Laboratory staff mix, spin, heat, freeze and store small liquid samples by the hundred each day. They need a 1.5 mL snap-cap microcentrifuge tube that is used once and then thrown away. One hand usually holds a pipette, so the other must open and shut the tube alone. The cap must not get lost or swapped between samples. Users must see the contents, read the volume roughly, and write on both the tube and its cap. Some draw liquid with a needle through the shut cap.

The tube hangs in existing racks, heat blocks and rotors. It is supplied sterile. Its outside is wiped with 70% ethanol or bleach.

| Need | Target or limit |
|---|---|
| Yearly volume | 20 million |
| Cost, before sterilising and packing | €0.015 each at most |
| Liquid held, shut | 1.5 mL |
| Volume marks | 0.1 mL, then every 0.25 mL to 1.5 mL; each within 5% |
| Standard "tube 1.5" hole | 11.0 to 11.6 mm wide |
| Standard tube outline | Flange 12.8 to 13.2 mm across, 1.2 mm thick; rim to tip 39.0 to 40.6 mm; cone over the last 18 mm |
| Closest hole pitch, side by side | 13.5 mm |
| Height shut, for freezer boxes | 45 mm at most |
| Empty mass | 1.3 g at most |
| Spin | 28,000 g, full of water, in a 45° fixed-angle rotor whose pocket supports the tube's side |
| Heating, shut | 95 °C without leaking |
| Steam sterilising, open | 121 °C, 20 minutes |
| Frozen storage | −90 °C |
| Thumb force | 50 N at most to shut, 30 N to open |
| Needle through shut cap | Up to 1.2 mm diameter |

**Design reasoning**

The standard hole fixes most of the outside, and the sample volume fixes most of the inside. What lies between is wall, and the spin decides whether there is enough of it. I start there.

**What the spin leaves for the wall**

At 28,000 g the acceleration is 275,000 m/s². An empty tube near 1.1 g plus 1.5 mL of water makes 2.6 g, so the tube pushes with 0.0026 × 275,000 = 715 N. In a 45° rotor about 500 N of that runs along the tube to the flange, and the pocket takes the rest on the tube's side.

I set the rim 39.2 mm above the tip, with a 13 × 1.2 mm flange. Below the flange a 10.8 mm collar centres the tube with 0.1 mm a side in the tightest hole. The barrel then runs from 10.6 mm down to 10.3 mm at the knee, where the 18 mm cone begins.

The wall is 0.75 mm at the top of the barrel, 0.9 mm at the knee and about 1.0 mm near the tip. With these walls the tube holds 1.56 mL below the plug. Another 0.1 mm everywhere inside would take about 0.08 mL and leave 1.48 mL, which is too little. So the wall goes where the pressure is.

At the knee there is 17 mm of liquid above, or 12 mm measured outward at 45°. The pressure is 1,000 × 275,000 × 0.012 = 3.3 MPa, and the hoop stress 3.3 × 4.25 / 0.9 = 16 MPa. The outward side sees more pressure, but it lies against the pocket. If the flange carries all the axial load, the thinnest barrel section of 23 mm² sees at most 500 / 23 = 22 MPa; the cap and flange don't hang from it, so the true figure is a little lower. It is still the higher of the two.

**One material for wall, hinge and seal**

Polycarbonate would give the wall more strength, but a thin hinge in it cracks. High-density polyethylene folds well, but 121 °C steam is too close to its melting point. Medical-grade polypropylene folds, stands the steam, ethanol and bleach, and is clear enough in thin walls. It yields at about 30 MPa, so the spin margin is only about 1.4. I accept that and ask for a spin test.

**A cap that stays on and shuts with one thumb**

A screw cap with a gasket seals well, but it needs two hands, two more pieces and 20 million assemblies a year. A separate push-in cap can be lost. At €0.015 each I want one shot of plastic and no assembly, so the cap is moulded on to the flange by a strap and seals plastic on plastic.

A plain thin strap would bend anywhere along its 7 mm, and the user would have to aim the plug. I make two stiff arms, 3.6 mm wide and tapering down from roots 1.1 and 1.2 mm thick, with a web between them 0.3 mm thick and 2 mm long. The bending gathers in the web. Curled into a half circle, 2 mm of web has a radius of 2/π = 0.64 mm. I therefore set its mid-plane 0.64 mm below the rim, so that the cap turns about a line level with the rim. That line is 10.5 mm from the tube's axis and the cap's centre lies 10.5 mm beyond it, so the plug comes down over the bore. The surface strain is 0.15 / 0.637 = 24%, which polypropylene takes if the web is flexed while still warm.

The cap is an oval 13 mm wide, no wider than the flange, because of the 13.5 mm pitch. It is 17 mm long, and its lip stands 3.1 mm past the flange for the thumb. The plate is 1.1 mm thick with a 0.7 mm rim below. At the sides the rim lands on the flange, but the two ends of the oval reach past it. A heel at the hinge end and a thumb pad at the front land there instead. The pad also stiffens the lip. It stands 0.7 mm clear of the plug so that the plug can flex, and two oval pits keep its section from getting too thick.

**The snap is also the seal**

The plug is hollow and 4 mm long, with a wall of about 0.6 mm at the root and 0.45 mm behind the bead. The bead is 9.35 mm across and must pass a 9.15 mm neck, which squeezes it by 0.20 mm. A 9.1 mm neck would squeeze it by 0.25 mm, and at high friction the thumb would then need about 33 N to open the cap, over the 30 N allowed. A 30° chamfer at the mouth centres the plug. A ramp of about 4.5° then squeezes the bead slowly, which keeps the thumb force down.

Below the neck is a groove 9.25 mm across. I place it 0.05 mm lower than the bead, so the shut bead rests on the groove's sloping upper flank, where the seat is 0.14 mm smaller than the bead. It stays pressed all round and pulls the cap down on to the flange. I estimate 26 N to shut, between 18 and 37 N depending on friction. The thumb opens the cap at 19.4 mm from the hinge line against a bead centred at 10.5 mm, a gain of 1.8. I estimate 17 N there, between 12 and 26 N.

Shut and full at 95 °C, warmed air, vapour and the swollen liquid reach at most about 1.4 bar above atmosphere. On 67 mm² that lifts the cap with 0.14 × 67 = 9.4 N. I estimate that the hot groove holds about 14 N, or 10 N with the smallest bead in the widest neck.

For the needle, the plate thins to 0.35 mm over a 2 mm spot inside the plug.

**Moulding it in one shot**

At 20 million a year, injection moulding is the clear choice. A 32-cavity mould on a 10 s cycle makes 11,500 an hour, so the year's need takes about 1,740 hours. The cap is moulded lying flat, so plug and bore draw the same way and the mould needs no slides.

A hot runner feeds the tip, so there is no sprue to pay for, and the melt rises evenly round the core and crosses the web in one front. The gate's pip sits in a dimple 0.25 mm deep, 0.1 mm short of the tube's lowest edge. The floor above the dimple is still 1.05 mm thick.

The barrel has 0.5° of draft outside and about 1° inside; the flange, cap and strap have 1°. The groove is undercut by 0.1 mm on the diameter and the bead by 0.3 mm, about 3%, so both strip from the steel while warm. The plug's centre pin must draw first, to let its thin wall flex inward.

The marks and the writing patch are eroded matt into the cavity, so they stand 0.03 mm proud with sloped flanks that slip out. Ribs in the steel would notch the wall instead. I work out each mark's height from the inside shape. The patch is about 6.6 mm wide, opposite the marks, and the cap's top is matt as well.

Nothing is bought but resin and tint. The order is: mould, draw the pin, strip the tube, flex the hinge warm, inspect, bag, and sterilise by electron beam.

**Check against the brief**

- Yearly volume: met by one 32-cavity mould at the assumed cycle.
- Cost: not costed. Resin, press time, the mould's share and inspection must be added up against €0.015 before release. One piece, one material, no gasket, no assembly and no sprue serve it.
- Liquid held: met, 1.56 mL below the plug.
- Marks: lines without figures, drawn at the true levels; the moulded error is to be tested. At 0.1 mL half a line's width is already about 6 µL, so users must read to its middle.
- Hole and outline: met, with a 10.8 mm collar, 13 × 1.2 mm flange, 39.2 mm length and 18 mm cone. On a sharp-edged 11.0 mm hole the 0.25 mm fillet under the flange makes the tube sit about 0.05 mm high.
- Pitch: met, 13.0 mm wide. In 11.6 mm holes the play lets neighbours touch, but both still seat.
- Height shut: met, 41.0 mm.
- Mass: met, about 1.1 g.
- Spin: to be tested. The highest mean stress is at most 22 MPa against about 30. Swung straight out with no pocket, the barrel would carry about 2.2 g of plastic and liquid, which is 0.0022 × 275,000 / 23 = 26 MPa and too close to yield, so I rate the tube for supporting fixed-angle rotors only.
- 95 °C shut: missed by estimate at the loosest fit, and to be tested. At low friction the hot groove holds only about 14 × 12 / 17 = 10 N. With the smallest bead in the widest neck that falls to 10 × 12 / 17 = 7 N, less than the 9.4 N that lifts the cap. The groove's upper flank and the bead's back must both be set squarer to the tube's axis to hold more, and the test must include that pair. An overheated tube pops its cap, which is its only relief.
- Supplied sterile: not shown. An electron beam embrittles ordinary polypropylene, so the resin must be a radiation-stabilised medical grade, with the dose and the bag's seal validated.
- Steam, open: to be tested; the material suits it.
- −90 °C: to be tested. The cap must not be worked until the tube has thawed.
- Thumb force: opening missed by estimate at the tightest fit, and to be tested. Shutting stays under 50 N by estimate. Opening is 17 N, or 26 N at high friction, and just under 30 N there with the largest bead. The largest bead in the smallest neck brings back the 0.25 mm squeeze and with it 33 N at high friction, which is over the limit. The thumb must then press at least 33 × 19.4 / 30 = 21.3 mm from the hinge line, so the lip must grow by 2 mm, and by more once the groove holds harder. The test must include that pair.
- Needle: the spot leaves 0.4 mm round a centred 1.2 mm needle; the force is to be tested. The hole does not reseal.

The tightest demand on the toolmaker is the seal. Bead, neck and groove must each hold ±0.025 mm on the diameter, which lets the 0.14 mm squeeze range from 0.09 to 0.19 mm.

design.py (build123d, millimetres) builds the pieces and their assembly, and ends with product, the parts list, where each made piece names the folder of its shop programs. Its other words: bodies: what moves as one, the first standing still; holds_by: the pair that keeps a setting, or hand, or load; stops: copies that meet at the end of a range; order: each copy with the way it comes from, and how far; show: about six seconds of the product at work; stands: false if it is held, hung or bolted down; tube: a soft hose that may be pinched shut; limbs: a latch, tab or flap that bends as part of its piece; yearly: how many are made in a year; spec: the ratings, loads, sizes and flows of such a product.

FILE: design.py
import math

from build123d import *


# Body: collar, flange, length and cone are the standard "tube 1.5", for rotor and rack holes of 11.0 to 11.6
LENGTH = 39.2
FLANGE_D, FLANGE_T, FLANGE_R = 13, 1.2, 0.25
COLLAR_D, COLLAR_H, COLLAR_BLEND = 10.8, 3.2, 0.6
BARREL_D, DRAFT, EDGE_DRAFT = 10.6, 0.5, 1
CONE_L, KNEE_BLEND, TIP_R = 18, 15, 2.7
SEAM = 0.04  # step where the gate insert meets the cone
WALL, KNEE_WALL = 0.75, 0.9  # reinforced toward the tip for the spin, as far as 1.55 mL under the plug allows
FLOOR_T, FLOOR_R = 1.3, 1.8
DIMPLE_D, DIMPLE_H = 1.8, 0.25  # the gate's pip lies sunk in the tip
PIP_D, GATE_D, GATE_Z = 0.8, 0.7, 0.1
LEAD_W, LEAD_H, RAMP_W = 0.5, 0.6, 0.15  # a chamfer centres the plug, then a slow ramp squeezes its bead
NECK_D = 9.15  # a tighter neck could take more than 30 N to open
GROOVE_D, GROOVE_FLANK, GROOVE_LAND = 9.25, 0.133, 0.4  # keeps the bead squeezed, which is the seal
OVERTRAVEL = 0.05  # the shut bead still bears on the groove's flank, which draws the cap down

# Graduations on the front, in microlitres, and writing patch on the back: engraved matt in the mould, so they stand proud
SPLIT_MARKS, LINE_MARKS = (100, 500, 1000, 1500), (250, 750, 1250)
MARK_W, MARK_H = 0.5, 0.03
LINE_ANGLE, SPLIT_ANGLE = 36, 64  # to each side of the middle
PATCH_L = 14.5  # it runs up into the collar

# Cap: an oval plate, matt on top for writing, whose rim, thumb pad and heel land on the flange
CAP_W, CAP_BACK, CAP_FRONT = FLANGE_D, 7.4, 9.6
CAP_H, PLATE_T, RIM_T = 1.8, 1.1, 0.7
LIP_R, PAD_R, EDGE_R = 0.7, 0.4, 0.3
PAD_FRONT, SLOT_END, SLOT_W = 8.4, 7.4, 2.5
PAD_END, PAD_GAP = 4, 0.7  # the pad reaches round the plug to stiffen the lip, but stands clear of its wall
PIT_X, PIT_Y, PIT_ANGLE = 6, 3.3, 45
PIT_L, PIT_W, PIT_H = 3, 1.2, 0.6  # an oval pit cores out each half of the pad
HEEL_AT, HEEL_W = 5.8, 2.5
CORNER_R, ROOT_R = 0.3, 0.25
PLUG_D, PLUG_L, PLUG_TAPER, PLUG_R = 9.25, 3.3, 0.1, 0.3
PLUG_BORE = 8.2  # the wall falls from 0.6 at the root to 0.45 behind the bead
BEAD_D, BEAD_AT, BEAD_LAND, BEAD_BACK = 9.35, 2.6, 0.2, 0.3  # 0.2 over the neck, 0.14 over its seat
NOSE_D, NOSE_R = 9.1, 0.1
RECESS_D, RECESS_H, SPOT_MOUTH, SPOT_D = 4.8, 0.25, 2.8, 2
SPOT_T = 0.35  # membrane for a needle

# Strap: two tapered arms and a living hinge, which curls into a half circle about a line level with the mouth
STRAP_W, ARM_T = 3.6, 1.4
WEB_T, WEB_L, WEB_R = 0.3, 2, 1.5
HINGE_X = 10.5
WEB_DROP = WEB_L / math.pi
SHUT, FOLDED_BACK = 180, -100  # folded back, the lip meets the barrel
SPRUNG = 31  # once flexed, the cap rests this far up; the mould draws plug and bore one way, so the cap lies flat

SLOPE, EDGE_SLOPE = math.tan(math.radians(DRAFT)), math.tan(math.radians(EDGE_DRAFT))
BORE_D = BARREL_D - 2 * WALL
UNDER_Z = LENGTH - FLANGE_T
BARREL_Z = LENGTH - COLLAR_H - COLLAR_BLEND
GROOVE_Z = LENGTH - BEAD_AT - OVERTRAVEL
KNEE_R = BARREL_D / 2 - (BARREL_Z - CONE_L) * SLOPE
TIP_Z = math.sqrt(TIP_R ** 2 - (DIMPLE_D / 2) ** 2) - TIP_R
HINGE = (-HINGE_X, 0, LENGTH)
CAP_X, CAP_Z = -2 * HINGE_X, LENGTH - CAP_H
ARM_X, ARM_Z = CAP_X + CAP_BACK, CAP_Z + EDGE_R * (1 + EDGE_SLOPE)
WEB_Z = LENGTH - WEB_DROP - WEB_T / 2
STRAP_UNDERSIDE = [(ARM_X, ARM_Z), (-HINGE_X - WEB_L / 2, WEB_Z), (-HINGE_X + WEB_L / 2, WEB_Z), (-FLANGE_D / 2, UNDER_Z)]


def tangent(knee_r, low, r):
    """Where a cone from the knee runs into a ball of radius r that stands at the height low."""
    rise = CONE_L - low - r
    a = math.atan2(rise, knee_r) - math.acos(r / math.hypot(knee_r, rise))
    return r * math.cos(a), low + r + r * math.sin(a)


BALL_END = tangent(KNEE_R, TIP_Z, TIP_R)
OUTSIDE = [(BALL_END[0] + SEAM, BALL_END[1] + SEAM), (KNEE_R, CONE_L), (BARREL_D / 2, BARREL_Z)]
INSIDE = [tangent(KNEE_R - KNEE_WALL, FLOOR_T, FLOOR_R), (KNEE_R - KNEE_WALL, CONE_L), (BORE_D / 2, BARREL_Z)]


def radius_at(wall, z):
    (r0, z0), (r1, z1) = wall[:2] if z < CONE_L else wall[1:]
    return r0 + (r1 - r0) * (z - z0) / (z1 - z0)


def level(microlitres, step=0.01):
    """How high that much liquid stands in the tube."""
    z = INSIDE[0][1]
    held = math.pi * (z - FLOOR_T) ** 2 * (FLOOR_R - (z - FLOOR_T) / 3)
    while held < microlitres:
        held += math.pi * radius_at(INSIDE, z) ** 2 * step
        z += step
    return z


def relief(z, width, start, end):
    """A low band round the wall, between two angles from the front; its flanks slope, to slip from the mould."""
    low, high = z - width / 2, z + width / 2
    with BuildPart() as band:
        with BuildSketch(Plane.XZ.rotated((0, 0, start - 90))):
            Polygon((radius_at(OUTSIDE, low) - 2 * MARK_H, low - 2 * MARK_H), (radius_at(OUTSIDE, low) + MARK_H, low + MARK_H),
                    (radius_at(OUTSIDE, high) + MARK_H, high - MARK_H), (radius_at(OUTSIDE, high) - 2 * MARK_H, high + 2 * MARK_H), align=None)
        revolve(axis=Axis.Z, revolution_arc=end - start)
    return band.part


def make_body():
    with BuildPart() as body:
        with BuildSketch(Plane.XZ) as section:
            with BuildLine():
                # Gate pip in its dimple, tip, outside, flange, mouth, groove and inside
                Polyline((0, FLOOR_T), (0, GATE_Z), (GATE_D / 2, GATE_Z), (PIP_D / 2, DIMPLE_H),
                         (DIMPLE_D / 2 - DIMPLE_H, DIMPLE_H), (DIMPLE_D / 2, 0))
                RadiusArc((DIMPLE_D / 2, 0), BALL_END, -TIP_R)
                Polyline(BALL_END, *OUTSIDE, (COLLAR_D / 2 - (COLLAR_H - FLANGE_T) * SLOPE, LENGTH - COLLAR_H), (COLLAR_D / 2, UNDER_Z),
                         (FLANGE_D / 2, UNDER_Z), (FLANGE_D / 2 - FLANGE_T * EDGE_SLOPE, LENGTH),
                         (NECK_D / 2 + LEAD_W, LENGTH), (NECK_D / 2 + RAMP_W, LENGTH - LEAD_H),
                         (NECK_D / 2, GROOVE_Z + GROOVE_FLANK), (GROOVE_D / 2, GROOVE_Z),
                         (GROOVE_D / 2 - GROOVE_LAND * SLOPE, GROOVE_Z - GROOVE_LAND), *reversed(INSIDE))
                RadiusArc(INSIDE[0], (0, FLOOR_T), FLOOR_R)
            make_face()
            fillet(section.vertices().filter_by(lambda v: abs(v.Y - CONE_L) < 0.01), KNEE_BLEND)
            fillet(section.vertices().filter_by(lambda v: abs(v.Y - UNDER_Z) < 0.01).sort_by(Axis.X)[0], FLANGE_R)
        revolve(axis=Axis.Z)
        # Graduations and writing patch
        for volume in LINE_MARKS:
            add(relief(level(volume), MARK_W, -LINE_ANGLE, LINE_ANGLE))
        for volume in SPLIT_MARKS:
            for start, end in ((-SPLIT_ANGLE, -LINE_ANGLE), (LINE_ANGLE, SPLIT_ANGLE)):
                add(relief(level(volume), MARK_W, start, end))
        add(relief(LENGTH - COLLAR_H - PATCH_L / 2, PATCH_L, 180 - LINE_ANGLE, 180 + LINE_ANGLE))
    return body.part


def oval(inset):
    """The cap's outline: a short half ellipse toward the hinge, a long one toward the lip."""
    with BuildSketch() as outline:
        for reach, side in ((CAP_BACK, Keep.TOP), (CAP_FRONT, Keep.BOTTOM)):
            add(split(Ellipse(reach - inset, CAP_W / 2 - inset, mode=Mode.PRIVATE), Plane.YZ, side, mode=Mode.PRIVATE))
    return outline.sketch


def make_cap():
    """Plug up, with the face that lands on the flange at z = 0 and the hinge toward +x."""
    floor = PLATE_T - CAP_H
    outline, landing, inner = oval(0), oval(CAP_H * EDGE_SLOPE), oval(RIM_T)
    with BuildPart() as blank:
        loft([outline.moved(Pos(0, 0, -CAP_H)), landing])
        fillet(blank.edges().group_by(Axis.Z)[0], EDGE_R)
    with BuildPart() as plate:
        extrude(outline.moved(Pos(0, 0, -CAP_H)), PLATE_T)
        fillet(plate.edges().group_by(Axis.Z)[-1], LIP_R)
    # Hollow inside the rim, which leaves the slotted thumb pad and the heel standing
    with BuildPart() as hollow:
        with BuildSketch() as plan:
            add(inner)
            with Locations((-PAD_END, 0)):
                Rectangle(CAP_FRONT, CAP_W, align=(Align.MAX, Align.CENTER), mode=Mode.SUBTRACT)
            with Locations((HEEL_AT, 0)):
                Rectangle(CAP_BACK, HEEL_W, align=(Align.MIN, Align.CENTER), mode=Mode.SUBTRACT)
            Circle(PLUG_D / 2 + PAD_GAP)
            Rectangle(SLOT_END, SLOT_W, align=(Align.MAX, Align.CENTER))
            fillet(plan.vertices().filter_by(lambda v: abs(v.X) > 1 and abs(v.Y) > 0.1), CORNER_R)
        extrude(amount=floor, taper=EDGE_DRAFT)
        fillet(hollow.edges().group_by(Axis.Z)[0], ROOT_R)
    with BuildPart() as pits:
        with BuildSketch():
            with Locations((-PIT_X, PIT_Y)):
                SlotOverall(PIT_L, PIT_W, rotation=PIT_ANGLE)
            mirror(about=Plane.XZ)
        extrude(amount=-PIT_H, taper=EDGE_DRAFT)
        fillet(pits.edges().group_by(Axis.Z)[0], PAD_R)
    with BuildPart() as cap:
        # Full height as far as the pad's front; beyond it the rounded plate is the thumb lip
        Cone(PAD_FRONT + CAP_H * EDGE_SLOPE, PAD_FRONT, CAP_H, align=(Align.CENTER, Align.CENTER, Align.MAX))
        fillet(cap.edges().group_by(Axis.Z)[-1], PAD_R)
        add(plate)
        add(blank, mode=Mode.INTERSECT)
        add([hollow, pits], mode=Mode.SUBTRACT)
        # Plug with its bead
        with BuildSketch(Plane.XZ) as plug:
            Polygon((PLUG_BORE / 2 - PLUG_TAPER, floor), (PLUG_D / 2, floor), (PLUG_D / 2 - PLUG_TAPER, BEAD_AT - BEAD_BACK),
                    (BEAD_D / 2, BEAD_AT), (BEAD_D / 2, BEAD_AT + BEAD_LAND), (NOSE_D / 2, PLUG_L), (PLUG_BORE / 2, PLUG_L), align=None)
            fillet(plug.vertices().filter_by_position(Axis.Y, 0, PLUG_L), NOSE_R)
        revolve(axis=Axis.Z)
        fillet(cap.edges().filter_by_position(Axis.Z, floor - 0.01, floor + 0.01).sort_by_distance((0, 0, floor))[:2], PLUG_R)
        # Piercing spot
        with BuildSketch(Plane.XZ):
            Polygon((0, floor), (0, SPOT_T - CAP_H), (SPOT_D / 2, SPOT_T - CAP_H), (SPOT_MOUTH / 2, floor - RECESS_H),
                    (RECESS_D / 2 - RECESS_H, floor - RECESS_H), (RECESS_D / 2, floor), align=None)
        revolve(axis=Axis.Z, mode=Mode.SUBTRACT)
    return cap.part


def make_tube():
    body, cap = make_body(), make_cap()
    with BuildPart() as strap:
        with BuildSketch(Plane.XZ) as side:
            Polygon((ARM_X - RIM_T, ARM_Z), *STRAP_UNDERSIDE, (-COLLAR_D / 2, UNDER_Z), (-COLLAR_D / 2, LENGTH), (-FLANGE_D / 2, LENGTH),
                    (-HINGE_X + WEB_L / 2, WEB_Z + WEB_T), (-HINGE_X - WEB_L / 2, WEB_Z + WEB_T),
                    (ARM_X - RIM_T, CAP_Z + ARM_T), align=None)
            fillet(side.vertices().filter_by_position(Axis.X, -HINGE_X - WEB_L, -HINGE_X + WEB_L), WEB_R)
        extrude(amount=STRAP_W / 2, both=True)
        draft(strap.faces().filter_by(Plane.XZ), Plane.XY.offset(ARM_Z), EDGE_DRAFT)
    with BuildPart() as tube:
        add(body)
        with Locations((CAP_X, 0, LENGTH)):
            add(cap)
        add(strap)
    return tube.part


if __name__ == "__main__":
    assembly = Compound(children=[
        Location((0, 0, 0)) * make_tube(),  # Tube-1
    ])

LIP = (CAP_X - CAP_FRONT + LIP_R, 0, CAP_Z + PLATE_T)
FLANGE_EDGE = (0, -FLANGE_D / 2, LENGTH - FLANGE_T / 2)
FULL_WEIGHT = 0.026  # newtons, with 1.5 mL of water

product = {
    "name": "1.5 mL snap-cap microcentrifuge tube",
    "yearly": 20_000_000,
    "pieces": {"Tube": {"folder": "tube", "material": "PP medical", "finish": "clear #5a2fd6 plastic"}},
    "bodies": {"tube": ["Tube-1"]},
    # The web curls over its whole length; here the cap turns about one line
    "limbs": [{"name": "cap", "of": "Tube-1", "box": [[CAP_X - CAP_W, -CAP_W, CAP_Z - 1], [-HINGE_X, CAP_W, LENGTH + PLUG_L + 1]],
               "at": HINGE, "axis": [0, 1, 0], "range": [FOLDED_BACK, SHUT], "holds_by": ["cap", "Tube-1"]}],
    "stops": [{"joint": "cap", "at": SHUT, "between": ["cap", "Tube-1"]}],
    "order": [{"put": ["Tube-1"]}],
    "show": [{"move": {"cap": angle}, "seconds": seconds}
             for angle, seconds in ((SPRUNG, 0.7), (SHUT, 1.8), (SHUT, 1.2), (SPRUNG, 1.3), (SPRUNG, 1))],
    "stands": False,
    "spec": {
        "mates": [["Tube-1", "tube 1.5"]],
        # It is autoclaved open, the cap is worked only after thawing, and it spins in a fixed-angle rotor whose pocket bears its side
        "wetted": ["Tube-1"], "meets": ["water", "ethanol", "bleach", "autoclave"], "range_c": [-90, 121], "rcf": 28000, "grams": 1.1,
        "acts": [
            {"act": "hold the cap back to pipette", "joint": "cap", "from": SPRUNG, "to": -45, "grip": "cap", "at": LIP, "hold": "Tube-1",
             "by": ["cap"], "curve": [[SPRUNG, 0], [-45, 0.1]], "source": "worked"},
            {"act": "snap cap close", "joint": "cap", "from": SPRUNG, "to": SHUT, "grip": "cap", "at": [CAP_X, 0, CAP_Z], "hold": "Tube-1",
             "by": [["cap", "Tube-1"]], "source": "worked",
             "curve": [[SPRUNG, 0], [168, 0.4], [170, 6], [175, 21], [177.5, 26], [179.3, 3], [179.8, -4], [SHUT, 20]]},
            {"act": "tube into hole", "mate": "tube 1.5 hole", "from": UNDER_Z, "to": 0, "grip": "Tube-1", "at": FLANGE_EDGE,
             "by": ["weight"], "curve": [[UNDER_Z, -FULL_WEIGHT], [0.1, -FULL_WEIGHT], [0, 1]], "source": "worked"},
            {"act": "tube from hole", "mate": "tube 1.5 hole", "from": 0, "to": UNDER_Z, "grip": "Tube-1", "at": FLANGE_EDGE,
             "by": ["weight"], "curve": [[0, FULL_WEIGHT], [UNDER_Z, FULL_WEIGHT]], "source": "worked"},
            {"act": "snap cap open", "joint": "cap", "from": SHUT, "to": SPRUNG, "grip": "cap", "at": LIP, "hold": "Tube-1",
             "by": [["cap", "Tube-1"]], "source": "worked",
             "curve": [[SHUT, 14], [179.5, 17], [178, 8], [171, 2], [168, -0.2], [SPRUNG, 0]]},
        ],
    },
}
